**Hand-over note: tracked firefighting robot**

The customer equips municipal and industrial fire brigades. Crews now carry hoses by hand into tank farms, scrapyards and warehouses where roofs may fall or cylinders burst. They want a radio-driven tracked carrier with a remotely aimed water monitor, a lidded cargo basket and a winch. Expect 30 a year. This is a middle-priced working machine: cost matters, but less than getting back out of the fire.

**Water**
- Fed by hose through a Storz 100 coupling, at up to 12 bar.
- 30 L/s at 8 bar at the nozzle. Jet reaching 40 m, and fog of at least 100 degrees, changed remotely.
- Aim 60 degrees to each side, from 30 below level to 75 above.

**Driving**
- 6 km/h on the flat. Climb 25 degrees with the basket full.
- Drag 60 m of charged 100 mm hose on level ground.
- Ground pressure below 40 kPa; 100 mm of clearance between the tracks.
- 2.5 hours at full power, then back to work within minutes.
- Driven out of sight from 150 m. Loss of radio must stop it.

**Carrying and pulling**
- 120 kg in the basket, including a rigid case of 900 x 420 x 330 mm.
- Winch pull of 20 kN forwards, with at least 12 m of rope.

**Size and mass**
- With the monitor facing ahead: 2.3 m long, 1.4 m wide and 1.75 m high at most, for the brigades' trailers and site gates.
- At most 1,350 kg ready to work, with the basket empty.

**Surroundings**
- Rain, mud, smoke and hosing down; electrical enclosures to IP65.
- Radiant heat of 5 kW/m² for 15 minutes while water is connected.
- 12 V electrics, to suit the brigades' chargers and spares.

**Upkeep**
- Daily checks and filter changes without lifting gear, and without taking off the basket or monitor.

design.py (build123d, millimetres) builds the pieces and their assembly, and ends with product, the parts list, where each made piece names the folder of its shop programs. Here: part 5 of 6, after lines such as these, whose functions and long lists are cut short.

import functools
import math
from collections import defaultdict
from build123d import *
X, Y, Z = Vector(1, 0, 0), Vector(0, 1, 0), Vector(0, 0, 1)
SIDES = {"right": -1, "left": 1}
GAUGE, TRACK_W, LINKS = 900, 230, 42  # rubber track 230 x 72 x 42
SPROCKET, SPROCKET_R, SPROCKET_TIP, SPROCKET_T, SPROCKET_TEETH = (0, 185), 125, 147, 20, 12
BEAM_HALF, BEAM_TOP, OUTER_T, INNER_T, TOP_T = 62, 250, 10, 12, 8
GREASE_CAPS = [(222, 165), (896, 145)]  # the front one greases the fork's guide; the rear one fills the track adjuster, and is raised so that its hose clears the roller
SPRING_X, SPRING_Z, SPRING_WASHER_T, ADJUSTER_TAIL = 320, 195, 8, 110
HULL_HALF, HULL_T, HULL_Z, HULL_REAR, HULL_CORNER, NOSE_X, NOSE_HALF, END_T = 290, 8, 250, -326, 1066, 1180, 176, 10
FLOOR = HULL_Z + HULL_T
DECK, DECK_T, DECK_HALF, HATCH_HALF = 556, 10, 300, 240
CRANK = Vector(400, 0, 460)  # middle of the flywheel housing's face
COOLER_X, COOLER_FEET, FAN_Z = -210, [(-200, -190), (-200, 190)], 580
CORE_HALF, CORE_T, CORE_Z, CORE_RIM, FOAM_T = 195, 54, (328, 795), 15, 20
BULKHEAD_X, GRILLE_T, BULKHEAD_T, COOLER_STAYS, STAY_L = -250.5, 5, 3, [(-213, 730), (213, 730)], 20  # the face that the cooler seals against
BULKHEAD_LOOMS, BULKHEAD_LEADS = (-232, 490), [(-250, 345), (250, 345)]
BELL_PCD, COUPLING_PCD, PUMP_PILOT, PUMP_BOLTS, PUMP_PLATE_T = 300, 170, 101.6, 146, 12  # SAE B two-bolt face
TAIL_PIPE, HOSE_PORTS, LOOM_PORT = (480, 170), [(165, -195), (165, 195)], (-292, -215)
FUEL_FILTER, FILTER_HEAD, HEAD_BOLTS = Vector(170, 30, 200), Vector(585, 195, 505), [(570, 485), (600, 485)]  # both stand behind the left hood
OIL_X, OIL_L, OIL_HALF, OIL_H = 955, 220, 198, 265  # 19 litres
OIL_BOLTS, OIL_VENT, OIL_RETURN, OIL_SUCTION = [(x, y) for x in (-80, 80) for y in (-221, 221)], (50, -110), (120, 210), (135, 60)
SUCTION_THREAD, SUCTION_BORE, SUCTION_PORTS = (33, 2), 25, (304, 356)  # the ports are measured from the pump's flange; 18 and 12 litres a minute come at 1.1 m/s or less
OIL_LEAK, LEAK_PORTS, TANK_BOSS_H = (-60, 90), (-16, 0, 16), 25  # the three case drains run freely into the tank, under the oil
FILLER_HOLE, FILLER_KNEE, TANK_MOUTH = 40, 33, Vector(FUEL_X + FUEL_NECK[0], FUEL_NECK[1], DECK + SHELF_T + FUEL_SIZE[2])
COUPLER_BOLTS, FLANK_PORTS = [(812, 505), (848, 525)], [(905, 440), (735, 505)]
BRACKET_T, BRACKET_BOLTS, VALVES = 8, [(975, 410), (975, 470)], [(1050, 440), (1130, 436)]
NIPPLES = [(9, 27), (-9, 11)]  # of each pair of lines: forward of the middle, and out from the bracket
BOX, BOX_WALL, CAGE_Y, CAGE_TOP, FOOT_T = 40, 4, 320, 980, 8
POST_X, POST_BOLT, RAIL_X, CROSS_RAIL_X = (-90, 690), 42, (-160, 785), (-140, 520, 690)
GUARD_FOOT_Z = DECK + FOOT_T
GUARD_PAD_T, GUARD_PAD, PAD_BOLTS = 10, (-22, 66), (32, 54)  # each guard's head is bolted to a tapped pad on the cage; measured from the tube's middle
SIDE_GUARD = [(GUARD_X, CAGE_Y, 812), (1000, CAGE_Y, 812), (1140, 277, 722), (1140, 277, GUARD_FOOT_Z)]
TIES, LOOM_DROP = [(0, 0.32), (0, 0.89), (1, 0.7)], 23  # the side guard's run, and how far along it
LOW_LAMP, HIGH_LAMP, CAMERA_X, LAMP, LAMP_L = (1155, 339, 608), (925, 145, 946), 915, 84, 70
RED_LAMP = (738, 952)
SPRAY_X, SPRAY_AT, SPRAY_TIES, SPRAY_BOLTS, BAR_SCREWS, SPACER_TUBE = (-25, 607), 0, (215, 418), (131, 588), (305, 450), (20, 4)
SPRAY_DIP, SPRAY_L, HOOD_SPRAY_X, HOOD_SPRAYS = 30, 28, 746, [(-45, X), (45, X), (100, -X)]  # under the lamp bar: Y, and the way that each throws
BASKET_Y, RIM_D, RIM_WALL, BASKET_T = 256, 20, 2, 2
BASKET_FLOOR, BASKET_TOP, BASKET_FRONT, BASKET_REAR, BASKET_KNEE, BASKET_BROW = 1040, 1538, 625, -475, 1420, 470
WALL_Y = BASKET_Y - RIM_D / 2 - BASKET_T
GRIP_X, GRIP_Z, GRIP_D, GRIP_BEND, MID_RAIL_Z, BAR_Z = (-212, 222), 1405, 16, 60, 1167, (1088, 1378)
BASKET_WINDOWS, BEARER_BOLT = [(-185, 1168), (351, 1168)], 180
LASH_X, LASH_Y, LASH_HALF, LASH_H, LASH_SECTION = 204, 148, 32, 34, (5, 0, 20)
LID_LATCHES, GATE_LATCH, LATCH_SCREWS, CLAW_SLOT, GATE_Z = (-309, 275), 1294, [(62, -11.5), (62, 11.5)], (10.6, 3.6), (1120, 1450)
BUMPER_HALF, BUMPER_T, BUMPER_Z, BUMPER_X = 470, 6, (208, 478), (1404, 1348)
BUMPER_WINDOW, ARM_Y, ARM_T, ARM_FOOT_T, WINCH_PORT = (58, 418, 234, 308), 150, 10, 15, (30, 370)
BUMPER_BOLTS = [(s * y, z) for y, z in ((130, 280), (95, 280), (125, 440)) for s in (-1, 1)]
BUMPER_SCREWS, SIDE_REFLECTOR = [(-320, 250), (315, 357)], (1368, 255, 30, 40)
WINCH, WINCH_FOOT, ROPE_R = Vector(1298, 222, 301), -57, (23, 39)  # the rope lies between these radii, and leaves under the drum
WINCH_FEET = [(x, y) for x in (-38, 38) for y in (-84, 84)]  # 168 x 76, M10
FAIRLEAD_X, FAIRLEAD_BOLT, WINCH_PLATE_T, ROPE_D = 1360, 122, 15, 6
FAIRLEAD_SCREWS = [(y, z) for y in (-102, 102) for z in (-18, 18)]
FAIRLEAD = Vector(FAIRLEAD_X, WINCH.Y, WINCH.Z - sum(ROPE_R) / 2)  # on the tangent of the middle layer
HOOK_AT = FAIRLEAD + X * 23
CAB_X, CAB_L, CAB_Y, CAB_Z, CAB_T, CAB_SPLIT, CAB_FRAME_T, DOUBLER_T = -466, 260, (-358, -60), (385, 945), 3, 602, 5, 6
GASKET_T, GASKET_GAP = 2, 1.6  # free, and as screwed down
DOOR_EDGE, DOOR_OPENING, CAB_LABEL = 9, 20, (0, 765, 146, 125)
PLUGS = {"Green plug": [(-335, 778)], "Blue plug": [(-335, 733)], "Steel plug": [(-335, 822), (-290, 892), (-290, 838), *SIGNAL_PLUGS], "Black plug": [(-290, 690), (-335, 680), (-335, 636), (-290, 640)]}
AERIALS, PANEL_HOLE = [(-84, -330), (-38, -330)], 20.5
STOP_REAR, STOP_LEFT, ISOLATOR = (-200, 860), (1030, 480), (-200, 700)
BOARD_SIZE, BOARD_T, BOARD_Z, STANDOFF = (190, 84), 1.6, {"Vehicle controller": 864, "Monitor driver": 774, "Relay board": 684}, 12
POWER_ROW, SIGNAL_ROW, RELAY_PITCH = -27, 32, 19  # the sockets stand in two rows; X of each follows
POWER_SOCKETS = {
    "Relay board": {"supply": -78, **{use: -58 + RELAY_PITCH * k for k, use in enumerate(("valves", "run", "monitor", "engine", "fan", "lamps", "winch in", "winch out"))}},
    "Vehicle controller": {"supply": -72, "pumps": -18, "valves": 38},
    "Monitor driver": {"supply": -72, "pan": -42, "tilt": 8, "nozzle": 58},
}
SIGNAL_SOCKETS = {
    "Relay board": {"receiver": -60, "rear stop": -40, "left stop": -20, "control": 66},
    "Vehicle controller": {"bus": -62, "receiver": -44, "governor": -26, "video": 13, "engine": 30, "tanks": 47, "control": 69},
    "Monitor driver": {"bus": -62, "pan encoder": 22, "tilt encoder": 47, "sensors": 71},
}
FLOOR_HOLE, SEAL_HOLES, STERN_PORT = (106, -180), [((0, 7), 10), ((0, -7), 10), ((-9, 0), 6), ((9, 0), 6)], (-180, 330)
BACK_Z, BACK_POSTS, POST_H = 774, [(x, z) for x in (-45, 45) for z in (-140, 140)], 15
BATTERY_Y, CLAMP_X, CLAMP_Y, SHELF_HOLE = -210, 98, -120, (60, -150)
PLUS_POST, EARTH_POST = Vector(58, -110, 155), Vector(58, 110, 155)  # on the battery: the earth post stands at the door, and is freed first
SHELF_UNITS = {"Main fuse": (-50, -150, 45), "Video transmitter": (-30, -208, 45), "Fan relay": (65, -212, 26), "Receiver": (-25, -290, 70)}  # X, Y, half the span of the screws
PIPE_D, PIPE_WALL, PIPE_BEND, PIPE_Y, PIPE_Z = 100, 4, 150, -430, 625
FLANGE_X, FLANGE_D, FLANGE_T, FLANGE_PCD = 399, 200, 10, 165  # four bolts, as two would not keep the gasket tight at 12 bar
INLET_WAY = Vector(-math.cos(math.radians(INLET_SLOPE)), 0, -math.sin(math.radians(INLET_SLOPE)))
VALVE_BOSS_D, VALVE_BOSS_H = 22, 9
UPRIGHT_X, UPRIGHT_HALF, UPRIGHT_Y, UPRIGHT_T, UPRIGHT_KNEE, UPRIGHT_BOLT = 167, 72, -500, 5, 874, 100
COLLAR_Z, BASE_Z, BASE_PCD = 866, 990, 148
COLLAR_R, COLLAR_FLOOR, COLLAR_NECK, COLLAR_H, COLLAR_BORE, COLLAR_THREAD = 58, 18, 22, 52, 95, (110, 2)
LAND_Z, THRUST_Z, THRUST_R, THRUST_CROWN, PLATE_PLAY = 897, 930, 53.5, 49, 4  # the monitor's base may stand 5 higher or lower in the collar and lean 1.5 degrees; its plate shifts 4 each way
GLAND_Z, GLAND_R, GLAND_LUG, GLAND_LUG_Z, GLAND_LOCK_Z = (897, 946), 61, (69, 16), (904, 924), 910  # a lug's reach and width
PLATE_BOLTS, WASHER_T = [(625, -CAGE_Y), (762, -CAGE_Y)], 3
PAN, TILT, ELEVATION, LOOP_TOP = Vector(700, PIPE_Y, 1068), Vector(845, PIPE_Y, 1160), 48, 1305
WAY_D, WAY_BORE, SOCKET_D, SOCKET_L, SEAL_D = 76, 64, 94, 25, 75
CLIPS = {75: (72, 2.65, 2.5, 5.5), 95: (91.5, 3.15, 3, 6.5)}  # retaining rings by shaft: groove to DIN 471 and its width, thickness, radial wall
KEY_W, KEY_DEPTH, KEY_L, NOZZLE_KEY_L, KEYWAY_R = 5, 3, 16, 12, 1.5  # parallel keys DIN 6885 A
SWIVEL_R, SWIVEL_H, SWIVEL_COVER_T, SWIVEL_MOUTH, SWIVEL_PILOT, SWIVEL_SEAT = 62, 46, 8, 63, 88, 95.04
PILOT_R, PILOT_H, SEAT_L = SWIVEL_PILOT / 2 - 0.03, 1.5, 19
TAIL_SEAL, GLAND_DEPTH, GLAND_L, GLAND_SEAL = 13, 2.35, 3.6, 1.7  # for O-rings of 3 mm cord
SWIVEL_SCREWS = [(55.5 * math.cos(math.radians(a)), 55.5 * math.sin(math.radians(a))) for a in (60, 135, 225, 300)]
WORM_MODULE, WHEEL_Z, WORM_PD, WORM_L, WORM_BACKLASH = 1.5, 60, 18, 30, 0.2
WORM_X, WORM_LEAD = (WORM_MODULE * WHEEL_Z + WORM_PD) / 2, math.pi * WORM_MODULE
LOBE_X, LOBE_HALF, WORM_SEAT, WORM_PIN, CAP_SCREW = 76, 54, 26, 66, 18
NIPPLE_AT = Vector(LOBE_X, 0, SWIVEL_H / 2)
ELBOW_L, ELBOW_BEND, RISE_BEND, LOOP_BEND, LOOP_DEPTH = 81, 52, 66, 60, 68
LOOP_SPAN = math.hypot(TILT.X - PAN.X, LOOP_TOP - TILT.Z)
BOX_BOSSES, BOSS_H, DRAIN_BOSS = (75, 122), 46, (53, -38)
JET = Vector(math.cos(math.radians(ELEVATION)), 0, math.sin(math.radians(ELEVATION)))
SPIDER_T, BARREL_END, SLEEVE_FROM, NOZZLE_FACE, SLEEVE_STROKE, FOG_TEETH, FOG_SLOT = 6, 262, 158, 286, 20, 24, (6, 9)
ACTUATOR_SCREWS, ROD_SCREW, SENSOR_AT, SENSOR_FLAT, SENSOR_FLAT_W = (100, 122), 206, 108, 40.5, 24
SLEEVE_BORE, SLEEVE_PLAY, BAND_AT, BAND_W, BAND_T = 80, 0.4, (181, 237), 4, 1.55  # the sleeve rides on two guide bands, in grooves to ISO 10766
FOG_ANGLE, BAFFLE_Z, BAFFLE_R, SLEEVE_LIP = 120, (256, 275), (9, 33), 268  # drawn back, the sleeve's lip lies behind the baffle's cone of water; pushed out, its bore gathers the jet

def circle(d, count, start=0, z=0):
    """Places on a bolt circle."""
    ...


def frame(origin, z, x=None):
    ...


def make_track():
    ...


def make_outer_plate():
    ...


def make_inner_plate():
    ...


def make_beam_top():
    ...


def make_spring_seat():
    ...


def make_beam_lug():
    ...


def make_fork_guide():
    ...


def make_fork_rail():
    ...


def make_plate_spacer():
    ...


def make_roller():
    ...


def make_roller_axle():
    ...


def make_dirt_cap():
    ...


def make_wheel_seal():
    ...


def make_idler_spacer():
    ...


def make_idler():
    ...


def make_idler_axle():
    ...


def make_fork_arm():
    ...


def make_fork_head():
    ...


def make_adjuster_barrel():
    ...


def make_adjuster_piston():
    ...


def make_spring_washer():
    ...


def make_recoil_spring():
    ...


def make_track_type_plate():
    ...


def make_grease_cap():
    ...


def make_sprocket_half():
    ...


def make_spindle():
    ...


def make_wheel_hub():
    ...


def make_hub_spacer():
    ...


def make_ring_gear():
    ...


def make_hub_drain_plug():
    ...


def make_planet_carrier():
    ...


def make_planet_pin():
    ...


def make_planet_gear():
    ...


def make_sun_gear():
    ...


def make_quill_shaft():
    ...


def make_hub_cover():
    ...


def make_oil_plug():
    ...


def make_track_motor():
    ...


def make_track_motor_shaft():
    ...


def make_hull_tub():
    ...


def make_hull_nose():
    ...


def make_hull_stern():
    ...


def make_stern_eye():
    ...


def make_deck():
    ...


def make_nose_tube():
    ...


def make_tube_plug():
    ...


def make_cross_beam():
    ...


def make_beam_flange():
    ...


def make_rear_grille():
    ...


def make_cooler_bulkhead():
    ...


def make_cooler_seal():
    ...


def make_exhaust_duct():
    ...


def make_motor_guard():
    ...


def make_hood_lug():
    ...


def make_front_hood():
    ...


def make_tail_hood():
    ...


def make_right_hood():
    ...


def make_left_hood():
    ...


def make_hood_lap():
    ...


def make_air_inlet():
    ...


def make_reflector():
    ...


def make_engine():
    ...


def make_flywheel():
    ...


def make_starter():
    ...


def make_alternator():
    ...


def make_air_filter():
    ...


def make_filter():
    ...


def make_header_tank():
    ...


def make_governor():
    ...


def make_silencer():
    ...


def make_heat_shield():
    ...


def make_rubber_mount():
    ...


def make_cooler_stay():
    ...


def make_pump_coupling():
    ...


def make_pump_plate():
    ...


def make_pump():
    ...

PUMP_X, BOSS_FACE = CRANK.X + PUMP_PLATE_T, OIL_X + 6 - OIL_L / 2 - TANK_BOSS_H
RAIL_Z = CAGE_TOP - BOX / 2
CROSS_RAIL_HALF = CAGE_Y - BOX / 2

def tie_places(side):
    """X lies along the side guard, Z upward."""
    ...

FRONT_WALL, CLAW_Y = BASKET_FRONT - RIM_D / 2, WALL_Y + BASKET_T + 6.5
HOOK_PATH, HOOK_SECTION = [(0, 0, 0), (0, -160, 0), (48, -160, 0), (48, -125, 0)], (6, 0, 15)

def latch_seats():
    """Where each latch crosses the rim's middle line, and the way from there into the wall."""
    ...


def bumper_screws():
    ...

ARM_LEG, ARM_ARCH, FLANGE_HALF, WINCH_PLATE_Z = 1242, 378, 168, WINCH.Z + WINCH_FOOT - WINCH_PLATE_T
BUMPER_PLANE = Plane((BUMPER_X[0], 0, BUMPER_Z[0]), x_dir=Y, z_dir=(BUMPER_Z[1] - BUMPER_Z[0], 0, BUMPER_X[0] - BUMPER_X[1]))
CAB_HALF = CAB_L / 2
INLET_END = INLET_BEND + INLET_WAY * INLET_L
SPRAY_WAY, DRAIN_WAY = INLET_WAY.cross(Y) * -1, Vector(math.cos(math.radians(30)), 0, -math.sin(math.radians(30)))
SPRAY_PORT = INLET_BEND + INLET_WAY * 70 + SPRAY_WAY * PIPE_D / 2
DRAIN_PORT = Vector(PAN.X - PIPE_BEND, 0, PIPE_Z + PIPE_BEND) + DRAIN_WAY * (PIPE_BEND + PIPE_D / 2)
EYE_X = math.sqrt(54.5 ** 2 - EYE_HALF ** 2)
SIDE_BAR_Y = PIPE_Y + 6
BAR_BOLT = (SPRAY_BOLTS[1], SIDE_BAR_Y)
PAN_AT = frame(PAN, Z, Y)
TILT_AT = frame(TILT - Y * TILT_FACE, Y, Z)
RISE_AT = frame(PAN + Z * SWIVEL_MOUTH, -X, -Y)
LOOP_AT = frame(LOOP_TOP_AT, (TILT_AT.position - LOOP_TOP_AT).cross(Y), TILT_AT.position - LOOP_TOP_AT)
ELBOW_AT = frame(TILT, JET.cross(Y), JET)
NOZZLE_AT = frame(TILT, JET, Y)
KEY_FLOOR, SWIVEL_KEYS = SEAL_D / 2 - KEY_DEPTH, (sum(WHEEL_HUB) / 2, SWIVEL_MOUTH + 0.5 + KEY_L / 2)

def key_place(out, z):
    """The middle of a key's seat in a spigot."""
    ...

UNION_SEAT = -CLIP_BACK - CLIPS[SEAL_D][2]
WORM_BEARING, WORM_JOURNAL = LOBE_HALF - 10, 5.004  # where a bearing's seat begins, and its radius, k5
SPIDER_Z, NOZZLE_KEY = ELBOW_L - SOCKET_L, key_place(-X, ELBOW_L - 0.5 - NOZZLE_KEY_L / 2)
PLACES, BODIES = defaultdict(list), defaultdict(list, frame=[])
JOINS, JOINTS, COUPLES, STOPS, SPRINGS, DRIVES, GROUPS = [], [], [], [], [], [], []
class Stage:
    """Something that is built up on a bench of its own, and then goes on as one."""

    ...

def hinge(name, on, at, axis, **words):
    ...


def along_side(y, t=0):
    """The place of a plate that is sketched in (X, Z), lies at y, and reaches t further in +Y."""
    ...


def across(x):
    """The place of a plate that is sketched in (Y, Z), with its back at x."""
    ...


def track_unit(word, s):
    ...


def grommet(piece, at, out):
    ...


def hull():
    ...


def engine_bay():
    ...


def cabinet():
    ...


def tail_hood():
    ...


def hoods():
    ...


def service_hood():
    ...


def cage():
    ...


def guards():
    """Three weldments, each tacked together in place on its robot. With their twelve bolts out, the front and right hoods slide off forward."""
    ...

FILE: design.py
def bumper():
    stage = Stage("bumper weldment")
    plate = stage.put("Bumper", Pos())
    guide = stage.put("Fairlead plate", across(FAIRLEAD_X - END_T), -X, weld=[plate])
    bed = stage.put("Winch plate", Pos(0, 0, WINCH_PLATE_Z), -X, weld=[guide])
    arms = [stage.put("Bumper arm", along_side(y - ARM_T / 2, ARM_T), -X, weld=[plate, bed]) for y in (-ARM_Y, ARM_Y)]
    stage.put("Bumper flange", across(NOSE_X), -X, weld=[*arms, bed, plate])
    ends = {s: stage.put("Bumper end", along_side(min(s * BUMPER_HALF, s * (BUMPER_HALF - BUMPER_T)), BUMPER_T), Y * s, weld=[plate]) for s in (-1, 1)}
    stage.put("Bumper rib", BUMPER_PLANE.location, X, weld=[plate])
    fitted = Stage("bumper")
    fitted.mount(stage)
    for s, end in ends.items():
        fitted.put("Side reflector", frame((SIDE_REFLECTOR[0], s * BUMPER_HALF, SIDE_REFLECTOR[1]), Y * s, X), Y * s, 20, glue=[end])
    fitted.fasten("Button screw M5x10", bumper_screws(), BUMPER_PLANE.z_dir)
    fitted.put("Fairlead", Pos(FAIRLEAD), X)
    fitted.fasten("Bolt M10x16", [FAIRLEAD + (4, y, 0) for y in (-FAIRLEAD_BOLT, FAIRLEAD_BOLT)], X)
    fitted.fasten("Button screw M6x10", [FAIRLEAD + (4, y, z) for y, z in FAIRLEAD_SCREWS], X)
    winch = fitted.unit([("Winch", None), ("Winch drum", "winch drum")], Pos(WINCH), Y, 500)
    fitted.fasten("Bolt M10x30", [(WINCH.X + x, WINCH.Y + y, WINCH_PLATE_Z) for x, y in WINCH_FEET], -Z)
    fitted.put("Winch hook", Pos(HOOK_AT), X, 100, "hook")
    robot.mount(fitted, X)
    robot.fasten("Bolt M12x25", [(NOSE_X - END_T, y, z) for y, z in BUMPER_BOLTS], -X, then=[X * -100, Z * 400])
    grommet("Grommet 40x25", (NOSE_X - END_T, *WINCH_PORT), -X)
    hinge("winch drum", "frame", WINCH, Y)
    hinge("hook", "frame", HOOK_AT + X * 10, X, slack=True)  # it hangs on the rope's end, and goes out 14 m with it as the drum turns
    DRIVES.append({"joint": "winch drum", "by": winch, "rated": 560, "peak": 620, "speed": 115, "brake": True})


def feed():
    plane, stage = Pos(0, PIPE_Y, 0), Stage("inlet weldment")
    flange_at = lambda x: frame((x, PIPE_Y, PIPE_Z), X, Z)
    pipe = stage.put("Inlet pipe", plane)
    cheeks = [stage.put("Upright cheek", across(UPRIGHT_X + dx), X, 400, weld=[pipe]) for dx in (-UPRIGHT_HALF, UPRIGHT_HALF - UPRIGHT_T)]
    stage.put("Upright foot", Pos(UPRIGHT_X, -CAGE_Y, DECK), -Z, weld=cheeks)
    stage.put("Upright cover", Pos(UPRIGHT_X, 0, 0), -Y, weld=cheeks)
    stage.put("Pipe flange", flange_at(FLANGE_X - GASKET_GAP / 2 - FLANGE_T), X, 60, weld=[pipe])
    end = plane * frame(INLET_END, INLET_WAY, Y)
    stage.put("Inlet nipple", end, INLET_WAY, 60, weld=[pipe])
    spray, drain = plane * frame(SPRAY_PORT, SPRAY_WAY, -Y), plane * frame(DRAIN_PORT, DRAIN_WAY, Y)
    stage.put("Valve boss", spray, SPRAY_WAY, 30, weld=[pipe])
    robot.mount(stage, -Y)
    for s in (-1, 1):
        robot.fasten("Bolt M10x20", [(UPRIGHT_X + s * UPRIGHT_BOLT, -CAGE_Y, GUARD_FOOT_Z)], Z, then=[Z * 160, X * s * 50, Y * -300])
    robot.put("Storz coupling", end, INLET_WAY, 60)
    robot.put("Small valve", spray * Pos(0, 0, VALVE_BOSS_H), SPRAY_WAY, 30)

    for x in SPRAY_TIES:
        robot.put("Bar spacer", frame((x, SIDE_BAR_Y + BOX / 2, RAIL_Z), Y), -Y)
    bar = Stage("side bar with nozzle")
    bar.put("Side bar", frame((SPRAY_X[0], SIDE_BAR_Y, RAIL_Z), X, Y))
    bar.put("Spray nozzle", frame((SPRAY_AT, SIDE_BAR_Y, CAGE_TOP - BOX), -Z, Y), -Z, 30)  # it throws under the rail
    bar.fasten("Bolt M8x12", [(x, SIDE_BAR_Y, CAGE_TOP) for x in BAR_SCREWS], Z)
    robot.mount(bar, -Y)
    robot.put("Square washer", frame((SPRAY_TIES[0], SIDE_BAR_Y - BOX / 2, RAIL_Z), -Y, X), -Y, 30)
    robot.fasten("Bolt M10x160", [(x, SIDE_BAR_Y - BOX / 2 - t, RAIL_Z) for x, t in zip(SPRAY_TIES, (WASHER_T, 0))], -Y)
    robot.fasten("Lock nut M10", [(x, -CROSS_RAIL_HALF, RAIL_Z) for x in SPRAY_TIES], Y)
    robot.fasten("Bolt M8x55", [(SPRAY_BOLTS[0], SIDE_BAR_Y, CAGE_TOP)], Z)
    robot.fasten("Lock nut M8", [(SPRAY_BOLTS[0], SIDE_BAR_Y, CAGE_TOP - BOX - UPRIGHT_T)], -Z)

    riser = Stage("riser weldment")
    elbow = riser.put("Riser", plane)
    riser.put("Pipe flange", flange_at(FLANGE_X + GASKET_GAP / 2), -X, 60, weld=[elbow])
    riser.put("Riser collar", Pos(PAN.X, PIPE_Y, COLLAR_Z), Z, 60, weld=[elbow])
    riser.put("Valve boss", drain, DRAIN_WAY, 30, weld=[elbow])
    robot.put("Flange gasket", flange_at(FLANGE_X - GASKET_T / 2), -Y)
    robot.mount(riser, -Y)
    for piece, s in (("Bolt M12x40", 1), ("Lock nut M12", -1)):
        for p in circle(FLANGE_PCD, 4):
            seat = (flange_at(FLANGE_X + s * (GASKET_GAP / 2 + FLANGE_T)) * Pos(p)).position
            robot.fasten(piece, [seat], X * s, then=[Z * 130, Y * -300] if seat.Y > PIPE_Y + 1 else ())
    robot.put("Small valve", drain * Pos(0, 0, VALVE_BOSS_H), DRAIN_WAY, 30)
    robot.put("Pipe tie", Pos(PAN.X, PIPE_Y, SIDE_GUARD[0][2] - GUARD_PAD[0] + 3), tie=[elbow], in_place="tied")
    for x, y in PLATE_BOLTS:
        robot.put("Rail sleeve", Pos(x, y, CAGE_TOP - BOX + BOX_WALL), Z, 60)


def swivel(stage, joint, at, fixed, turned, motor_side, pose, span):
    """A worm-driven swivel on the seat at; turned: how far its tube is turned as drawn."""
    plane, worm_body = Plane(at), f"{joint} worm"
    up, axis = plane.z_dir, plane.y_dir * motor_side
    unit = Stage(f"{joint} swivel", fixed)
    housing = unit.put(f"{joint.title()} housing", at)
    name = f"Swivel tube-{len(PLACES['Swivel tube']) + 1}"
    unit.bearing("Swivel bearing", at * Pos(0, 0, 2), up, (joint, name), (fixed, housing), outside="glue")  # retaining compound, as a press would close its play
    rotor, tube_at = Stage(f"{joint} tube with its wheel", joint), at * Rot(0, 0, turned)
    wheel_keys, socket_keys = ([tube_at * key_place(out, z) for out in (X, -X)] for z in SWIVEL_KEYS)
    rotor.put("Swivel tube", tube_at)
    for place in wheel_keys:
        rotor.put(f"Key {KEY_W}x{KEY_L}", place, Plane(place).z_dir, 20)
    wheel = rotor.put("Worm wheel", tube_at, up, 90)
    unit.mount(rotor, up, 120)
    centre = plane.from_local_coords((WORM_X, 0, SWIVEL_H / 2))
    ends = {s: frame(centre, axis * s, -plane.x_dir) for s in (1, -1)}
    worm = unit.put("Worm", ends[1], axis, 140, worm_body, lead=WORM_LEAD, at=list(centre))
    for s, end in ends.items():
        unit.bearing("Worm bearing", end * Pos(0, 0, WORM_BEARING), axis * s, (worm_body, worm), (fixed,), 60)
    unit.bearing("Swivel bearing", at * Pos(0, 0, 34), up, (joint, name), (fixed, housing), outside="glue")
    unit.put("Worm cap", ends[-1] * Pos(0, 0, LOBE_HALF), -axis, 40)
    unit.fasten("Cap screw M4x12", [(ends[-1] * Pos(0, y, LOBE_HALF + 4)).position for y in (-CAP_SCREW, CAP_SCREW)], -axis)
    unit.put("Override knob", ends[-1], -axis, 40, worm_body)
    for s, end in ends.items():
        unit.put("Pin 3x20", end * frame((-10, 0, WORM_PIN), X), plane.x_dir, 30, worm_body, press=[worm])
    motor = unit.unit([("Gearmotor", fixed), ("Gearmotor shaft", worm_body), ("Angle encoder", fixed)], ends[1] * Pos(0, 0, LOBE_HALF), axis, 60)[:2]
    unit.fasten("Cap screw M4x12", [(ends[1] * Pos(0, y, LOBE_HALF + 4)).position for y in (-CAP_SCREW, CAP_SCREW)], axis)
    unit.put("Swivel cover", at, up, 60)
    unit.put("Grease nipple", at * frame(NIPPLE_AT, X), plane.x_dir, 20)
    unit.put("O-ring 70x3", at * Pos(0, 0, -TAIL_SEAL), -up, 20, joint)
    stage.mount(unit, up, 40)
    stage.fasten("Cap screw M6x65", [plane.from_local_coords((x, y, SWIVEL_H + SWIVEL_COVER_T)) for x, y in SWIVEL_SCREWS], up, fixed)
    union(stage, "Union nut", at * Pos(0, 0, SWIVEL_MOUTH), socket_keys, KEY_L, joint)
    hinge(joint, fixed, centre - plane.x_dir * WORM_X, up * pose, range=span)
    hinge(worm_body, fixed, centre, axis)
    COUPLES.append({"follows": worm_body, "drive": joint, "ratio": -WHEEL_Z * motor_side * pose, "between": [worm, wheel]})
    DRIVES.append({"joint": joint, "by": motor, "rated": 50, "peak": 100, "speed": 18})  # the worm passes 38% of the work, and locks itself


def union(stage, nut, mouth, keys, key_length, body):
    """A spigot's captive nut and its keys. When the socket is on, the nut is run onto it with thread compound."""
    inward = Plane(mouth).z_dir
    stage.put(nut, mouth, inward, 60, body)
    stage.put(f"Retaining ring {SEAL_D}", mouth * Pos(0, 0, UNION_SEAT), body=body, in_place="wound")
    for place in keys:
        stage.put(f"Key {KEY_W}x{key_length}", place, body=body, path=[list(Plane(place).z_dir * (KEY_DEPTH + 0.5)), list(inward * 40)])


def monitor_foot():
    """The base finds the riser's collar; then its plate is bolted down where it lies, and last the gland nut is run down and locked."""
    base_at, axis, stage = Pos(PAN.X, PIPE_Y, BASE_Z), Pos(PAN.X, PIPE_Y, 0) * Rot(0, 0, -45), Stage("monitor foot")
    base = stage.put("Monitor base", base_at)
    stage.put("Seal liner", PAN_AT * Pos(0, 0, -SEAT_L), Z, 40, glue=[base])
    stage.put("Monitor plate", Pos(0, 0, CAGE_TOP), -Z, 120)
    stage.fasten("Bolt M10x60", [(base_at * Pos(p)).position for p in circle(BASE_PCD, 6, 15, 50)], Z)
    gland = Stage("gland nut with its eye")
    nut = gland.put("Gland nut", axis)
    gland.put("Collar eye", axis * frame((EYE_X, 0, GLAND_Z[1]), X, Y), Z, 30, glue=[nut])
    stage.mount(gland, -Z, 100)
    stage.put("Thrust ring", axis, -Z, 60)
    stage.put(f"Retaining ring {COLLAR_BORE}", axis * Pos(0, 0, THRUST_Z - CLIPS[COLLAR_BORE][2]), in_place="wound")
    stage.put("O-ring 90x3", axis * Pos(0, 0, LAND_Z), -Z, 20)
    robot.mount(stage, Z, 200)
    for x, y in PLATE_BOLTS + [BAR_BOLT]:
        robot.put("Large washer", Pos(x, y, BASE_Z), Z, 30)
        robot.fasten("Bolt M10x70", [(x, y, BASE_Z + WASHER_T)], Z)
        robot.fasten("Lock nut M10", [(x, y, CAGE_TOP - BOX)], -Z)
    robot.put("Gland lock screw", axis * frame((GLAND_LUG[0], 0, GLAND_LOCK_Z), X), Plane(axis).x_dir, 20)


def monitor():
    monitor_foot()
    swivel(robot, "pan", PAN_AT, "frame", 0, 1, 1, [-120, 70])  # the basket stands in the rest of the circle

    loop = Stage("loop weldment", "pan")
    rise = loop.put("Rising bend", RISE_AT)
    bend = loop.put("Loop bend", LOOP_AT, -Y, weld=[rise])
    turret = Stage("turret", "pan")
    turret.mount(loop)
    turret.put("Seal liner", TILT_AT * Pos(0, 0, -SEAT_L), Y, 40, glue=[bend])
    turret.put("O-ring 70x3", PAN_AT * Pos(0, 0, SWIVEL_MOUTH + SOCKET_L - GLAND_SEAL), -Z, 40)
    turret.put("Drain cap", LOOP_AT * frame((LOOP_SPAN + DRAIN_BOSS[0], DRAIN_BOSS[1], 0), X), Plane(LOOP_AT).x_dir, 30)
    top = LOOP_TOP + BOSS_H
    turret.put("Junction box", Pos(PAN.X, PIPE_Y - sum(BOX_BOSSES) / 2, top), Z)
    turret.fasten("Cap screw M5x30", [(PAN.X, PIPE_Y - y, top + 24) for y in BOX_BOSSES], Z)
    swivel(turret, "tilt", TILT_AT, "pan", 90 - ELEVATION, -1, -1, [-45 - ELEVATION, 90 - ELEVATION])
    outlet = Stage("outlet elbow with its seal", "tilt")
    outlet.put("Outlet elbow", ELBOW_AT)
    outlet.put("O-ring 70x3", TILT_AT * Pos(0, 0, SWIVEL_MOUTH + SOCKET_L - GLAND_SEAL), -Y, 40)
    turret.mount(outlet, Y, 100)

    stem = Stage("baffle stem", "tilt")
    stem.put("Threaded rod M10x245", NOZZLE_AT * Pos(0, 0, BAFFLE_Z[1] + 10))
    stem.put("Nut M10", NOZZLE_AT * Pos(0, 0, SPIDER_Z + SPIDER_T), -JET, 40)
    stem.put("Spider", NOZZLE_AT * Pos(0, 0, SPIDER_Z), -JET, 40)
    stem.put("Lock nut M10", NOZZLE_AT * frame((0, 0, SPIDER_Z), -Z), -JET, 40)
    turret.mount(stem, JET, 60)
    turret.put("O-ring 70x3", NOZZLE_AT * Pos(0, 0, SPIDER_Z + SPIDER_T + GLAND_SEAL), JET, 200, "tilt")
    nozzle, top = Stage("nozzle", "tilt"), Plane(NOZZLE_AT).y_dir
    spot = lambda u, z: (NOZZLE_AT * Pos(0, u, z)).position
    barrel = nozzle.put("Nozzle barrel", NOZZLE_AT)
    nozzle.put("Nozzle ring", NOZZLE_AT, JET, 130, glue=[barrel])
    union(nozzle, "Nozzle nut", NOZZLE_AT * frame(Z * ELBOW_L, -Z, X), [NOZZLE_AT * NOZZLE_KEY], NOZZLE_KEY_L, "tilt")
    nozzle.put("O-ring 75x3", NOZZLE_AT * Pos(0, 0, 230), JET, 50)
    for z in BAND_AT:
        nozzle.put("Guide band", NOZZLE_AT * Pos(0, 0, z), in_place="opened")
    nozzle.put("Nozzle sleeve", NOZZLE_AT, JET, 140, "sleeve")
    actuator = nozzle.unit([("Nozzle actuator", "tilt"), ("Actuator rod", "sleeve")], NOZZLE_AT, top, 60)
    nozzle.fasten("Cap screw M5x60", [spot(95, z) for z in ACTUATOR_SCREWS], top)
    nozzle.fasten("Cap screw M5x30", [spot(78, ROD_SCREW)], top, "sleeve")
    nozzle.put("Pressure sensor", frame(spot(-SENSOR_FLAT, SENSOR_AT), -top), -top, 30)
    turret.mount(nozzle, JET, 230)
    turret.put("Baffle", NOZZLE_AT, JET, 70, "tilt")  # set for the flow, and locked by the nut
    turret.fasten("Nut M10", [spot(0, BAFFLE_Z[1])], JET, "tilt")
    robot.mount(turret, Z, 100)
    JOINTS.append({"name": "sleeve", "type": "slide", "on": "tilt", "moves": "sleeve", "at": list(spot(0, 200)), "axis": list(JET), "range": [0, SLEEVE_STROKE]})
    DRIVES.append({"joint": "sleeve", "by": actuator, "rated": 1000, "peak": 1200, "speed": 4})


def basket():
    stage = Stage("basket weldment")
    floor = stage.put("Basket floor", Pos())
    for x in CROSS_RAIL_X[:2]:
        stage.put("Basket bearer", Pos(x, 0, CAGE_TOP), -Z, weld=[floor])
    bars = [stage.put("Basket bar", frame((BASKET_FRONT, 0, z), Z, Y), X, weld=[floor]) for z in BAR_Z]
    for s in (-1, 1):
        side = stage.put("Basket side", along_side(min(s * WALL_Y, s * (WALL_Y + BASKET_T)), BASKET_T), Y * s, weld=[floor])
        rim = stage.put("Basket rim", along_side(s * BASKET_Y), Y * s, weld=[side, *bars])
        y = s * (WALL_Y + BASKET_T + GRIP_D / 2)
        stage.put("Basket grip", along_side(y), Y * s, weld=[side])
        stage.put("Basket rail", Pos(0, y, MID_RAIL_Z), Y * s, weld=[side])
        stage.put("Tie hook", along_side(s * (BASKET_Y + (RIM_D + HOOK_SECTION[0]) / 2)) * Pos(BASKET_REAR, MID_RAIL_Z), Y * s, weld=[rim])
        off = (RIM_D + LASH_SECTION[0]) / 2
        stage.put("Lashing eye", along_side(s * (BASKET_Y + off)) * Pos(LASH_X, BASKET_FLOOR - RIM_D / 2), Y * s, weld=[rim])
        stage.put("Lashing eye", across(FRONT_WALL + LASH_SECTION[0] / 2) * Pos(s * LASH_Y, BASKET_FLOOR - RIM_D / 2), X, weld=[floor])
    bolts = [Vector(x, y, CAGE_TOP) for x in CROSS_RAIL_X[:2] for y in (-BEARER_BOLT, BEARER_BOLT)]
    for p in bolts:
        robot.put("Rail sleeve", Pos(p - Z * (BOX - BOX_WALL)), Z, 60)
    robot.mount(stage, Z, 700)
    robot.fasten("Bolt M10x60", [p - Z * BOX for p in bolts], -Z)
    robot.fasten("Lock nut M10", [p + Z * 4 for p in bolts], Z)
    robot.put("Basket gate", across(BASKET_REAR - RIM_D / 2 - BASKET_T), -X)
    robot.put("Basket lid", Pos(), Z)
    for s in (-1, 1):
        for at, way in latch_seats():
            inward = Vector(way.X, 0, way.Y)
            place = frame((at.X, s * (WALL_Y + BASKET_T), at.Y), Y * s, inward)
            robot.put("Toggle latch", place, path=[list(inward * -3), list(Y * s * 60)])
            for piece, z, out in (("Button screw M5x12", 3, Y * s), ("Lock nut M5", -BASKET_T, Y * -s)):
                robot.fasten(piece, [(place * Pos(*p, z)).position for p in LATCH_SCREWS], out)


robot = Stage("robot")
for _build in (hull, bumper, engine_bay, *(functools.partial(track_unit, *side) for side in SIDES.items()), cabinet, tail_hood, cage, feed, basket, monitor, hoods, guards, service_hood):
    _build()

# ---------------------------------------------------------------- cables and hoses
#
# Supply: one rail of 12 V from the 74 Ah battery, through the isolator to the fuse holder. The 60 A alternator charges at the
#   battery's post (10 mm2, with a fusible link), so opening the isolator stops the engine and leaves the battery on the alternator.
#   250 A fuse, 35 mm2 pair: starter, and from its stud the winch's contactor (220 A at rated pull)
#   50 A fuse, 6 mm2 pair: relay board, which feeds the other boards
#   25 A fuse, 4 mm2 pair: the 70 A fan relay and the fan (17 A, 33 A as it starts)
#   The engine's own timer feeds its glow plugs from the starter's stud.
# Stop: two channels, each through its own contact in both stop buttons and in the receiver. Either alone shuts off the fuel.
#   A feeds the coils of the relays for the valve rail (12 A) and the monitor rail (12 A).
#   B feeds the coils of the relays for the fuel solenoid (1 A, from the valve rail), the starter's solenoid (8 A), the fan relay (0.2 A)
#   and the two coils of the winch's contactor (1.5 A).
#   The vehicle controller reads the valve rail and B. If either drops it turns off every drive, and while they differ it refuses a start.
# Relay board: these relays and that of the lamps (7 A). Each has its fuse; logic, governor and video have one of 5 A.
# Vehicle controller: four pump coils (1.5 A), brake release and three auxiliary coils (2 A) and six relay coils, each on a low-side switch;
#   inputs for engine speed, oil pressure, coolant and oil temperature, oil and fuel level, on which it stops the engine.
#   CAN links it to the receiver, the engine's governor (2 A) and the monitor driver.
#   Without current the pumps centre and the springs set the track brakes; the winch's load brake and both worms hold by themselves.
# Video: the camera's coaxial lead and supply end at the transmitter, which has the second aerial.
# Monitor driver: bridges for the pan and tilt motors (5 A, 10 A peak) and the nozzle actuator (2 A), each over a current shunt; an RS-422 clock pair
#   and a terminated data pair for each absolute encoder; inputs for the actuator's potentiometer and the pressure sensor. Signals and motor leads
#   have separate plugs and cables. Tilt and nozzle are reached through the junction box on the loop.
#   It keeps both ranges, and keeps the nozzle level or higher from 20 degrees of pan to the left, over the lamps. It cuts a motor that draws
#   more than its rated current for 0.3 s, and one whose encoder reads all ones (an open lead) or doesn't follow it.

CABLES = []
RED_LEAD, WHITE_HOSE = "#b02020 rubber", "#c9d3d8 rubber"


def cable(d, *corners, finish="black rubber"):
    """A cable along corners, which are rounded; a body's name among them holds for those that follow."""
    body, points = "frame", []
    for corner in corners:
        if isinstance(corner, str):
            body = corner
        else:
            points.append((body, Vector(corner)))
    legs = [b - a for (_, a), (_, b) in zip(points, points[1:])]
    share = [leg.length * (0.98 if k in (0, len(legs) - 1) else 0.49) for k, leg in enumerate(legs)]
    through = [(*points[0], legs[0])]
    for k, (body, p) in enumerate(points[1:-1]):
        back = min(max(3.6 * d, 20) * math.tan(math.radians(legs[k].get_angle(legs[k + 1])) / 2) + 2, share[k], share[k + 1])
        through += [(body, p - legs[k].normalized() * back, legs[k]), (body, p + legs[k + 1].normalized() * back, legs[k + 1])]
    through.append((*points[-1], legs[-1]))
    CABLES.append({"d": d, "finish": finish, "through": [[body, list(p), list(way.normalized())] for body, p, way in through]})


def plug_tip(piece, k=0, inside=False):
    return Vector(CAB_X + CAB_HALF + (-14 if inside else 62), *PLUGS[piece][k])


def terminal(board_name, use, aside=0):
    x, y = (POWER_SOCKETS[board_name][use], POWER_ROW) if use in POWER_SOCKETS[board_name] else (SIGNAL_SOCKETS[board_name][use], SIGNAL_ROW)
    return Vector(CAB_X + x + aside, CAB_Y[1] - CAB_T - POST_H - STANDOFF - BOARD_T, BOARD_Z[board_name] + y)


def on_shelf(piece, height):
    x, y, _ = SHELF_UNITS[piece]
    return Vector(CAB_X + x, y, CAB_SPLIT + height)


def battery_post(post):
    return post + (CAB_X, BATTERY_Y, CAB_Z[0] + DOOR_OPENING + 9)

def power_cables():
    """Battery, starter and winch."""
    plus, minus, down, port = battery_post(PLUS_POST), battery_post(EARTH_POST), CAB_X + FLOOR_HOLE[0], STERN_PORT[0]
    isolator, fuse = Vector(CAB_X - CAB_HALF + 40, *ISOLATOR), on_shelf("Main fuse", 18)
    right, left = (Vector(BULKHEAD_X, *p) for p in BULKHEAD_LEADS)
    hole, stud, earth = Vector(CAB_X + SHELF_HOLE[0], SHELF_HOLE[1], 0), CRANK + Vector(-180, 150, 80), CRANK + Vector(-300, -110, -30)
    cable(10, plus + Y * 9, hole + (-6, -10, plus.Z), hole + (-6, -10, 700), isolator + (70, 0, 0), isolator, finish=RED_LEAD)
    cable(10, isolator + (5, 9, 0), isolator + (5, 50, 0), fuse + (-20, 0, 16), finish=RED_LEAD)
    cable(10, fuse + (35, 8, 0), hole + (-15, 12, 660), hole + (16, 12, 660), hole + (16, 6, 590), (down, port - 7, 530), (down, port - 7, 332), (-292, port - 7, 332), (-292, 0, 290), left + (-45, 0, -5),
          left + (90, 0, -5), (-60, 262, 355), (100, 262, 355), stud + (-80, 50, 0), stud + (-40, 0, 0), stud, finish=RED_LEAD)
    cable(10, minus + X * 9, (down, minus.Y, minus.Z), (down, port + 7, 480), (down, port + 7, 316), (-296, port + 7, 316), right - X * 40, right + X * 90, (40, -262, 345), earth + (0, -90, 0), earth)
    vent = Vector(down + SEAL_HOLES[2][0][0], port, CAB_Z[0])
    cable(6, (CAB_X + 82.5, port + 60, 540), vent + (0, 45, 150), vent + Z * 110, vent, finish=WHITE_HOSE)  # leads the battery's gas outside
    x, alternator = down + SEAL_HOLES[3][0][0], CRANK + Vector(-350, 172, 150)
    cable(6, plus + X * 9, (x + 2, plus.Y, plus.Z), (x + 2, port, 545), (x, port, 460), (x, port, 342), (-305, port, 342), (-305, 0, 305), left + (-55, 0, 6),
          left + (90, 0, 6), (-60, 250, 366), (100, 250, 366), (100, 222, 530), alternator + (50, 15, 0), alternator, finish=RED_LEAD)
    contactor = WINCH + (-35, -165, 53)
    for s, dy, start, finish in ((1, 6, [stud + (20, 23, 0), stud + (20, 90, 0)], RED_LEAD), (-1, -6, [CRANK + (-110, -110, -30), CRANK + (-110, -215, -30)], "black rubber")):
        y, z = WINCH_PORT[0] + dy, WINCH_PORT[1]
        lane = [(400, s * 255, 525), (880, s * 245, 525), (1085, s * 225, 400)] if s > 0 else [(400, -215, 342), (880, -245, 330), (1085, -225, 370)]
        cable(10, *start, *lane, (1110, s * 150, z), (1110, y, z), (NOSE_X + 25, y, z), (contactor.X - 20, y, contactor.Z), (contactor.X, y, contactor.Z), finish=finish)
    cable(ROPE_D, WINCH + (18, 0, 1.5 - ROPE_R[1]), "hook", HOOK_AT - X * 8, HOOK_AT + X * 19, finish="steel")  # the rope


def cabinet_wiring():
    def link(d, a, b, rise, **words):
        cable(d, a, a - Y * rise, b - Y * rise, b, **words)

    fuse, receiver, video, relay = on_shelf("Main fuse", 33), on_shelf("Receiver", 43), on_shelf("Video transmitter", 27), on_shelf("Fan relay", 33)
    feed_in, earth, minus = terminal("Relay board", "supply", 3.6), terminal("Relay board", "supply", -3.6), battery_post(EARTH_POST) - Y * 9
    cable(5, fuse + (10, 0, 0), fuse + (10, 0, 25), feed_in - Y * 30, feed_in, finish=RED_LEAD)
    cable(5, minus, (minus.X, SHELF_HOLE[1] + 22, minus.Z), (minus.X, SHELF_HOLE[1] + 22, 680), earth + (0, -35, 12), earth)
    for board_name, use, rise in (("Vehicle controller", "valves", 55), ("Monitor driver", "monitor", 40)):
        link(5, terminal("Relay board", use), terminal(board_name, "supply"), rise, finish=RED_LEAD)
    link(4, terminal("Vehicle controller", "bus"), terminal("Monitor driver", "bus"), 30)
    link(5, terminal("Vehicle controller", "control"), terminal("Relay board", "control"), 45)
    for k, at in enumerate((terminal("Vehicle controller", "receiver"), terminal("Relay board", "receiver"))):
        cable(5, receiver + (20 * k, 0, 0), Vector(receiver.X + 20 * k, receiver.Y, at.Z + 15 * k), at - Y * 60, at)
    for (x, y), radio in zip(AERIALS, (receiver + (-45, -25, 0), video + (-10, -12, 0))):
        cable(3, (CAB_X + x, y, CAB_Z[1] - 14), (CAB_X + x, y, 720), radio + Z * 35, radio)
    at, camera, fan = terminal("Vehicle controller", "video"), plug_tip("Green plug", 0, True), plug_tip("Black plug", 0, True)
    cable(4, video + Y * 10, (video.X, video.Y + 10, at.Z), at - Y * 40, at)
    cable(5, video + X * 22, (video.X + 22, video.Y, camera.Z), camera - X * 45, camera)
    cable(5, fuse + (25, -12, 0), fuse + (25, -12, 40), relay + (-9, 8, 40), relay + (-9, 8, 0), finish=RED_LEAD)
    cable(5, relay - Y * 9, (relay.X, relay.Y - 9, fan.Z), fan - X * 45, fan, finish=RED_LEAD)
    post, y = battery_post(EARTH_POST) - X * 9, SHELF_HOLE[1] + 12
    cable(5, post, (post.X, y, post.Z), (post.X, y, 622), (post.X - 22, y - 45, 655), (post.X, fan.Y + 8, fan.Z - 8), fan)  # the fan's own return
    at = terminal("Relay board", "fan")
    cable(4, relay + (9, 8, 0), relay + (9, 8, 48), at + (0, -40, 24), at - Y * 15, at)
    stop, at = Vector(CAB_X - CAB_HALF + 22, *STOP_REAR), terminal("Relay board", "rear stop")
    cable(4, stop, stop + X * 45, at - Y * 75, at)
    leads = {
        "Monitor driver": {"pan": ("Steel plug", 2), "tilt": ("Steel plug", 1), "nozzle": ("Steel plug", 1), "pan encoder": ("Steel plug", 4), "tilt encoder": ("Steel plug", 3), "sensors": ("Steel plug", 3)},
        "Vehicle controller": {"governor": ("Black plug", 0), "engine": ("Black plug", 0), "pumps": ("Black plug", 1), "valves": ("Black plug", 2), "tanks": ("Black plug", 3)},
        "Relay board": {"engine": ("Black plug", 0), "run": ("Black plug", 0), "winch in": ("Black plug", 3), "winch out": ("Black plug", 3), "left stop": ("Black plug", 3), "lamps": ("Blue plug", 0)},
    }
    for board_name, use, plug in [(b, *lead) for b in leads for lead in leads[b].items()] + [("Relay board", "lamps", ("Steel plug", 0))]:
        back, at = plug_tip(*plug, True), terminal(board_name, use)
        cable(5, back, (min(at.X, back.X - 45), back.Y, back.Z + (25 if back.Z < 660 else 0)), at - Y * 80, at)


def hull_looms():
    """From the black plugs down through the deck."""
    def loom(d, k, lane, *rest):
        tip, dx, dy = plug_tip("Black plug", k), 10 * (k % 2 * 2 - 1), 10 * (k // 2 * 2 - 1)
        x, y, hole = LOOM_PORT[0] + dx, LOOM_PORT[1] + dy, Vector(BULKHEAD_X, *BULKHEAD_LOOMS) + (0, dy, dx)
        cable(d, tip, tip + (30, -8, 0), (tip.X + 30, -312 - 10 * k, 592), (x, -300, 592), (x, y, 592), (x, y, hole.Z), hole + (45, -18, 0), (-150, -255, lane), *rest)

    loom(7, 0, 475, (-60, -235, 475), CRANK + (-330, -215, 120), CRANK + (-330, -160, 120))  # engine: solenoids, glow timer and senders
    loom(5, 0, 475, (-60, -225, 475), CRANK + (-350, -205, 195), CRANK + (-350, -155, 195))  # governor
    loom(7, 0, 475, (-105, -235, 475), (-116, -200, FAN_Z + 20), (-116, -60, FAN_Z + 20), (COOLER_X + 84, -25, FAN_Z + 20))
    for x in (112, 227):
        loom(6, 1, 492, (CRANK.X + PUMP_PLATE_T + x, -255, 492), (CRANK.X + PUMP_PLATE_T + x, -130, CRANK.Z + 57), (CRANK.X + PUMP_PLATE_T + x, -85, CRANK.Z + 57))
    loom(6, 2, 508, (640, -255, 508), (690, -120, 470), (768, -115, 425), (768, -152, 425))
    port = FLANK_PORTS[0]
    loom(5, 2, 508, (860, -255, 490), (port[0], -245, port[1] + 8), (port[0], -315, port[1] + 8), (VALVES[0][0] - 26, -315, VALVES[0][1] + 8))
    loom(5, 3, 524, (1000, -235, 524), (1095, -215, 480), (1110, -120, 420), (1110, WINCH_PORT[0], WINCH_PORT[1] + 11), (NOSE_X + 30, WINCH_PORT[0], WINCH_PORT[1] + 11), WINCH + (-55, -165, 53), WINCH + (-35, -165, 53))
    loom(4, 3, 524, (800, -255, 524), (815, 0, 530), (830, 225, 500), (STOP_LEFT[0], 225, STOP_LEFT[1]), (STOP_LEFT[0], HULL_HALF - 22, STOP_LEFT[1]))
    loom(4, 3, 524, (590, -215, 524), (605, -100, 700), (620, -20, TANK_MOUTH.Z + 46), TANK_MOUTH + (0, -80, 46), TANK_MOUTH + (0, -27, 46))
    loom(4, 3, 524, (OIL_X + 50, -215, 524), (OIL_X + 50, -190, 570), (OIL_X + 50, OIL_VENT[1] - 28, 570))


def cage_looms():
    """Lamps, camera and monitor."""
    def along_rail(piece, k, y, z):
        tip = plug_tip(piece, k)
        return [tip, tip + X * 55, (-190, y, z), (-125, y, z)]

    under, x, (low_x, low_y, low_z) = CAGE_TOP - BOX - 12, HIGH_LAMP[0], LOW_LAMP
    for s in (-1, 1):
        cable(6, *along_rail("Steel plug", 0, -285, under), (640, -285, under), (735, -250, under - 5), (760, -100, under - 5), (800, s * 70, under + 35), (x - 70, s * HIGH_LAMP[1], HIGH_LAMP[2] + 47), (x - 35, s * HIGH_LAMP[1], HIGH_LAMP[2] + 47))
        cross = [(620, -272, under - 14), (645, -200, under - 4), (645, 270, under - 4)] if s > 0 else [(620, -285, under - 14)]
        first, second, third = ((place * Pos(0, 0, -LOOM_DROP)).position for place in tie_places(s))
        guard_side = [(660, s * 286, 860), (715, s * 286, first.Z), first - X * 45, second + X * 24, third]
        for d, *end in ((9, (low_x - 33, s * (low_y - 36), low_z + 70)), (4, (low_x - 50, s * 295, low_z + 75), (low_x - 55, s * (low_y + 22), low_z - 26), (low_x + 20, s * (low_y + 22), low_z - 26))):
            cable(d, *along_rail("Blue plug", 0, -285, under - 14), *cross, *guard_side, *end)
    cable(4, *along_rail("Steel plug", 0, -285, under), (640, -285, under), (RED_LAMP[0] + 35, -285, under), (RED_LAMP[0] + 35, -CAGE_Y - BOX / 2, under))
    cable(6, *along_rail("Green plug", 0, -275, under + 4), (640, -275, under + 4), (730, -240, under), (770, -30, under), (815, 0, HIGH_LAMP[2] + 40), (CAMERA_X - 55, 0, HIGH_LAMP[2] + 40))

    motor = lambda at, side: (at * Pos(WORM_X, side * (LOBE_HALF + 106), SWIVEL_H / 2)).position
    pan_motor, tilt_motor, lane = motor(PAN_AT, 1), motor(TILT_AT, -1), (-CAGE_Y + SIDE_BAR_Y) / 2
    box = Vector(PAN.X, PIPE_Y - sum(BOX_BOSSES) / 2, LOOP_TOP + BOSS_H + 14)
    coil = [PAN + p + Z * (102 + 6 * k) for k, p in enumerate(circle(124, 8, 225))]  # one loose turn round the rising bend takes up the pan
    for k, (d, pan_plug, turret_plug) in enumerate(((8, 2, 1), (7, 4, 3))):  # the motors' leads, then the screened twisted pairs
        y, apart = lane + 8 + 12 * k, Z * (20 * k - 10)
        cable(d - 1, *along_rail("Steel plug", pan_plug, y, RAIL_Z + 18), (470 - 15 * k, y, RAIL_Z + 18), (470 - 15 * k, pan_motor.Y, pan_motor.Z + apart.Z), pan_motor + apart)
        y, up = lane - 20 + 12 * k, Z * 10 * k
        cable(d, *along_rail("Steel plug", turret_plug, y, RAIL_Z + 18), (500, y, RAIL_Z + 18), (545, 12 * k - 456, 1040), up + (590, 6 * k - 443, 1165), "pan", *(p + up for p in coil),
              up + (PAN.X - 58, PIPE_Y - 50 + 12 * k, 1250), box + (-62, 20 + 12 * k, 0), box + (-26, 20 + 12 * k, 0))
        cable(6, "pan", box + (-26, -15 + 12 * k, 0), box + (-62, -15 + 12 * k, 0), tilt_motor + (-45, 20 * k - 10, 0), tilt_motor + (0, 20 * k - 10, 0))
    nozzle = lambda u, z, across=0: (NOZZLE_AT * Pos(across, u, z)).position
    cable(5, "pan", box + (26, 30, 0), box + (60, 45, 0), (PAN.X + 30, PIPE_Y + 20, 1350), (PAN.X + 5, PIPE_Y + 75, 1295), (PAN.X + 45, PIPE_Y + 60, 1240), "tilt", nozzle(80, 15, 10), nozzle(80, 60, 10))  # its bow takes up the tilt
    cable(4, "pan", box + (26, 40, 0), box + (55, 60, 0), (PAN.X + 60, PIPE_Y + 10, 1240), "tilt", nozzle(0, 10, 70), nozzle(-62, 80, 50), nozzle(-64, SENSOR_AT, 16))


def hoses():
    """Oil, grease, fuel, coolant and water."""
    pump = PUMP_X
    right_leak, pump_leak, left_leak = (Vector(BOSS_FACE - 25, OIL_LEAK[0] + y, FLOOR + OIL_LEAK[1]) for y in LEAK_PORTS)
    for (word, s), ports in zip(SIDES.items(), ((85, 140), (200, 255))):
        y = s * (GAUGE / 2 - BEAM_HALF - INNER_T - 175)
        for x, dz, z, port in ((185, -14, 365, ports[0]), (155, 14, 395, ports[1])):
            cable(18, (66, y, SPROCKET[1] + dz), (x, y, SPROCKET[1] + dz), (x, s * 205, z), (400, s * 250, z), (pump + port, s * 250, z), (pump + port, s * 72, 430))
        cable(10, (66, y - s * 13, SPROCKET[1]), (165, s * 172, SPROCKET[1]), (165, s * 172, 300), (215, s * 115, 285), (330, s * 115, 285), (420, s * 85, 285), (730, s * 85, 290), (750 + 30 * s, -250, 290), (750 + 30 * s, -250, 375))  # brake release
        leak = left_leak if s > 0 else right_leak
        cable(10, (66, y + s * 17, SPROCKET[1]), (168, s * 224, SPROCKET[1]), (168, s * 224, 298), (250, s * 224, 298), (345, s * 125, 298), (430, s * 105, 305), (560, s * 100, 315), leak - X * 150, leak)  # case drain
        (x, z), mid = GREASE_CAPS[0], s * GAUGE / 2
        banjo, bow = (Vector(SPRING_X - ADJUSTER_TAIL + 5, mid, SPRING_Z + rise) for rise in (10, 100))
        cable(8, (x, mid + s * BEAM_HALF, z), (x, mid + s * 26, z), (x + 50, mid + s * 26, bow.Z), f"{word} recoil", bow, banjo)  # its bow takes up the recoil
    for x in SUCTION_PORTS:
        cable(28, (pump + x, OIL_SUCTION[0], FLOOR + OIL_SUCTION[1] + 40), (pump + x, OIL_SUCTION[0], CRANK.Z - 10), (pump + x, 45, CRANK.Z - 10))
    cable(12, (pump + SUCTION_PORTS[1], -45, 490), (790, -110, 520), (790, -247, 520), (790, -247, 470))
    cable(14, (696, -262, 448), (COOLER_X, -262, 448), (COOLER_X, -195, 448))
    head, union = FILTER_HEAD - Z * 20, Vector(BOSS_FACE - 30, OIL_RETURN[0], FLOOR + OIL_RETURN[1])
    cable(14, (COOLER_X, CORE_HALF, head.Z), (COOLER_X, head.Y + 62, head.Z), head + (-30, 62, 0))
    cable(14, head + X * 30, head + X * 85, union - X * 60, union)
    cable(10, (pump + 195, -72, CRANK.Z + 25), (pump + 195, -112, CRANK.Z + 25), (pump + 195, -112, 385), pump_leak + (-110, 0, 22), pump_leak - X * 45, pump_leak)  # the pumps' case drain
    cable(10, (COOLER_X + CORE_T / 2, 150, 775), (CRANK.X - 500, 150, 775))  # to the header tank
    for z, end in ((770, (-40, -72, 752)), (390, (-78, -105, 392))):
        cable(36, (COOLER_X + 27, -110, z), (COOLER_X + 62, -110, z), Vector(end) - X * 35, end)  # coolant, 28 bore
    pick_up, strainer = TANK_MOUTH + (-27, 0, 56), CRANK + FUEL_FILTER + Z * 10
    cable(8, pick_up, pick_up - X * 70, (strainer.X, strainer.Y, pick_up.Z), strainer + Z * 10)
    cable(8, strainer - Y * 22, strainer - Y * 160, CRANK + (-180, -130, 140), CRANK + (-260, -130, 140))
    cable(6, pick_up - Z * 16, pick_up + (-95, 0, -16), (590, -60, 740), (545, -195, 600), CRANK + (-210, -150, 95), CRANK + (-260, -140, 95))
    (x, z), (vx, vz) = FLANK_PORTS[0], VALVES[0]
    for k, (dx, depth) in zip((-1, 1), NIPPLES):  # out and back, from the manifold through the diverter to the couplers
        y, port = -HULL_HALF - BRACKET_T - depth, Vector(x + 5.5 * k, 0, z - 4)
        cable(10, (836, 8 * k - 232, z - 20), port + Y * (8 * k - 232), port + Y * (2 * k - 327), (vx + dx - 70, y, vz - 112), (vx + dx, y, vz - 112), (vx + dx, y, vz - 74), finish=WHITE_HOSE if k < 0 else "black rubber")
        cable(10, (vx + dx, y, vz + 74), (vx + dx, y, vz + 110), (VALVES[1][0] + dx, y, vz + 110), (VALVES[1][0] + dx, y, VALVES[1][1] + 67))
    x, z = FLANK_PORTS[1]
    for dz in (-7, 7):
        cable(10, (x - 25, -225 - 2 * dz, 470), (x - 25, -225 - 2 * dz, z + dz), (x, -270, z + dz), (x, -325, z + dz), (790, -325, z + 10 + 2 * dz))
    spray = Vector(0, PIPE_Y, 0) + SPRAY_PORT + SPRAY_WAY * (VALVE_BOSS_H + 58)
    first, row = Vector(SPRAY_AT, SIDE_BAR_Y, CAGE_TOP - BOX), [Vector(HOOD_SPRAY_X, y, HIGH_LAMP[2] - 16) for y, _ in HOOD_SPRAYS]
    cable(8, spray, spray + SPRAY_WAY * 40, first - Z * 110, first - Z * SPRAY_L, finish=WHITE_HOSE)
    cable(8, first + (-9, 0, -10), first + (-45, 0, -10), (SPRAY_AT - 45, -258, 895), (660, -258, 895), row[0] - Y * 90, row[0] - Y * 9)
    for a, b in zip(row, row[1:]):
        cable(8, a + Y * 9, b - Y * 9)


for _lay in (power_cables, cabinet_wiring, hull_looms, cage_looms, hoses):
    _lay()

if __name__ == "__main__":
    assembly = Compound(children=[
        *[at * make_track() for at in PLACES["Track"]],  # Track
        *[at * make_outer_plate() for at in PLACES["Outer plate"]],  # Outer plate
        *[at * make_inner_plate() for at in PLACES["Inner plate"]],  # Inner plate
        *[at * make_beam_top() for at in PLACES["Beam top"]],  # Beam top
        *[at * make_spring_seat() for at in PLACES["Spring seat"]],  # Spring seat
        *[at * make_beam_lug() for at in PLACES["Beam lug"]],  # Beam lug
        *[at * make_fork_guide() for at in PLACES["Fork guide"]],  # Fork guide
        *[at * make_fork_rail() for at in PLACES["Fork rail"]],  # Fork rail
        *[at * make_plate_spacer() for at in PLACES["Plate spacer"]],  # Plate spacer
        *[at * make_roller() for at in PLACES["Roller"]],  # Roller
        *[at * make_roller_axle() for at in PLACES["Roller axle"]],  # Roller axle
        *[at * make_dirt_cap() for at in PLACES["Dirt cap"]],  # Dirt cap
        *[at * make_wheel_seal() for at in PLACES["Wheel seal"]],  # Wheel seal
        *[at * make_idler_spacer() for at in PLACES["Idler spacer"]],  # Idler spacer
        *[at * make_idler() for at in PLACES["Idler"]],  # Idler
        *[at * make_idler_axle() for at in PLACES["Idler axle"]],  # Idler axle
        *[at * make_fork_arm() for at in PLACES["Fork arm"]],  # Fork arm
        *[at * make_fork_head() for at in PLACES["Fork head"]],  # Fork head
        *[at * make_adjuster_barrel() for at in PLACES["Adjuster barrel"]],  # Adjuster barrel
        *[at * make_adjuster_piston() for at in PLACES["Adjuster piston"]],  # Adjuster piston
        *[at * make_spring_washer() for at in PLACES["Spring washer"]],  # Spring washer
        *[at * make_recoil_spring() for at in PLACES["Recoil spring"]],  # Recoil spring
        *[at * make_track_type_plate() for at in PLACES["Track type plate"]],  # Track type plate
        *[at * make_grease_cap() for at in PLACES["Grease cap"]],  # Grease cap
        *[at * make_sprocket_half() for at in PLACES["Sprocket half"]],  # Sprocket half
        *[at * make_spindle() for at in PLACES["Spindle"]],  # Spindle
        *[at * make_wheel_hub() for at in PLACES["Wheel hub"]],  # Wheel hub
        *[at * make_hub_spacer() for at in PLACES["Hub spacer"]],  # Hub spacer
        *[at * make_ring_gear() for at in PLACES["Ring gear"]],  # Ring gear
        *[at * make_hub_drain_plug() for at in PLACES["Hub drain plug"]],  # Hub drain plug
        *[at * make_planet_carrier() for at in PLACES["Planet carrier"]],  # Planet carrier
        *[at * make_planet_pin() for at in PLACES["Planet pin"]],  # Planet pin
        *[at * make_planet_gear() for at in PLACES["Planet gear"]],  # Planet gear
        *[at * make_sun_gear() for at in PLACES["Sun gear"]],  # Sun gear
        *[at * make_quill_shaft() for at in PLACES["Quill shaft"]],  # Quill shaft
        *[at * make_hub_cover() for at in PLACES["Hub cover"]],  # Hub cover
        *[at * make_oil_plug() for at in PLACES["Oil plug"]],  # Oil plug
        *[at * make_track_motor() for at in PLACES["Track motor"]],  # Track motor
        *[at * make_track_motor_shaft() for at in PLACES["Track motor shaft"]],  # Track motor shaft
        *[at * make_hull_tub() for at in PLACES["Hull tub"]],  # Hull tub
        *[at * make_hull_nose() for at in PLACES["Hull nose"]],  # Hull nose
        *[at * make_hull_stern() for at in PLACES["Hull stern"]],  # Hull stern
        *[at * make_stern_eye() for at in PLACES["Stern eye"]],  # Stern eye
        *[at * make_deck() for at in PLACES["Deck"]],  # Deck
        *[at * make_nose_tube() for at in PLACES["Nose tube"]],  # Nose tube
        *[at * make_tube_plug() for at in PLACES["Tube plug"]],  # Tube plug
        *[at * make_cross_beam() for at in PLACES["Cross beam"]],  # Cross beam
        *[at * make_beam_flange() for at in PLACES["Beam flange"]],  # Beam flange
        *[at * make_rear_grille() for at in PLACES["Rear grille"]],  # Rear grille
        *[at * make_cooler_bulkhead() for at in PLACES["Cooler bulkhead"]],  # Cooler bulkhead
        *[at * make_cooler_seal() for at in PLACES["Cooler seal"]],  # Cooler seal
        *[at * make_exhaust_duct() for at in PLACES["Exhaust duct"]],  # Exhaust duct
        *[at * make_motor_guard() for at in PLACES["Motor guard"]],  # Motor guard
        *[at * make_hood_lug() for at in PLACES["Hood lug"]],  # Hood lug
        *[at * make_front_hood() for at in PLACES["Front hood"]],  # Front hood
        *[at * make_tail_hood() for at in PLACES["Tail hood"]],  # Tail hood
        *[at * make_right_hood() for at in PLACES["Right hood"]],  # Right hood
        *[at * make_left_hood() for at in PLACES["Left hood"]],  # Left hood
        *[at * make_hood_lap() for at in PLACES["Hood lap"]],  # Hood lap
        *[at * make_air_inlet() for at in PLACES["Air inlet"]],  # Air inlet
        *[at * make_reflector() for at in PLACES["Reflector"]],  # Reflector
        *[at * make_engine() for at in PLACES["Engine"]],  # Engine
        *[at * make_flywheel() for at in PLACES["Flywheel"]],  # Flywheel
        *[at * make_starter() for at in PLACES["Starter"]],  # Starter
        *[at * make_alternator() for at in PLACES["Alternator"]],  # Alternator
        *[at * make_air_filter() for at in PLACES["Air filter"]],  # Air filter
        *[at * make_filter() for at in PLACES["Oil filter"]],  # Oil filter
        *[at * make_filter() for at in PLACES["Fuel filter"]],  # Fuel filter
        *[at * make_header_tank() for at in PLACES["Header tank"]],  # Header tank
        *[at * make_governor() for at in PLACES["Governor"]],  # Governor
        *[at * make_silencer() for at in PLACES["Silencer"]],  # Silencer
        *[at * make_heat_shield() for at in PLACES["Heat shield"]],  # Heat shield
        *[at * make_rubber_mount() for at in PLACES["Rubber mount"]],  # Rubber mount
        *[at * make_cooler_stay() for at in PLACES["Cooler stay"]],  # Cooler stay
        *[at * make_pump_coupling() for at in PLACES["Pump coupling"]],  # Pump coupling
        *[at * make_pump_plate() for at in PLACES["Pump plate"]],  # Pump plate
        *[at * make_pump() for at in PLACES["Pump"]],  # Pump
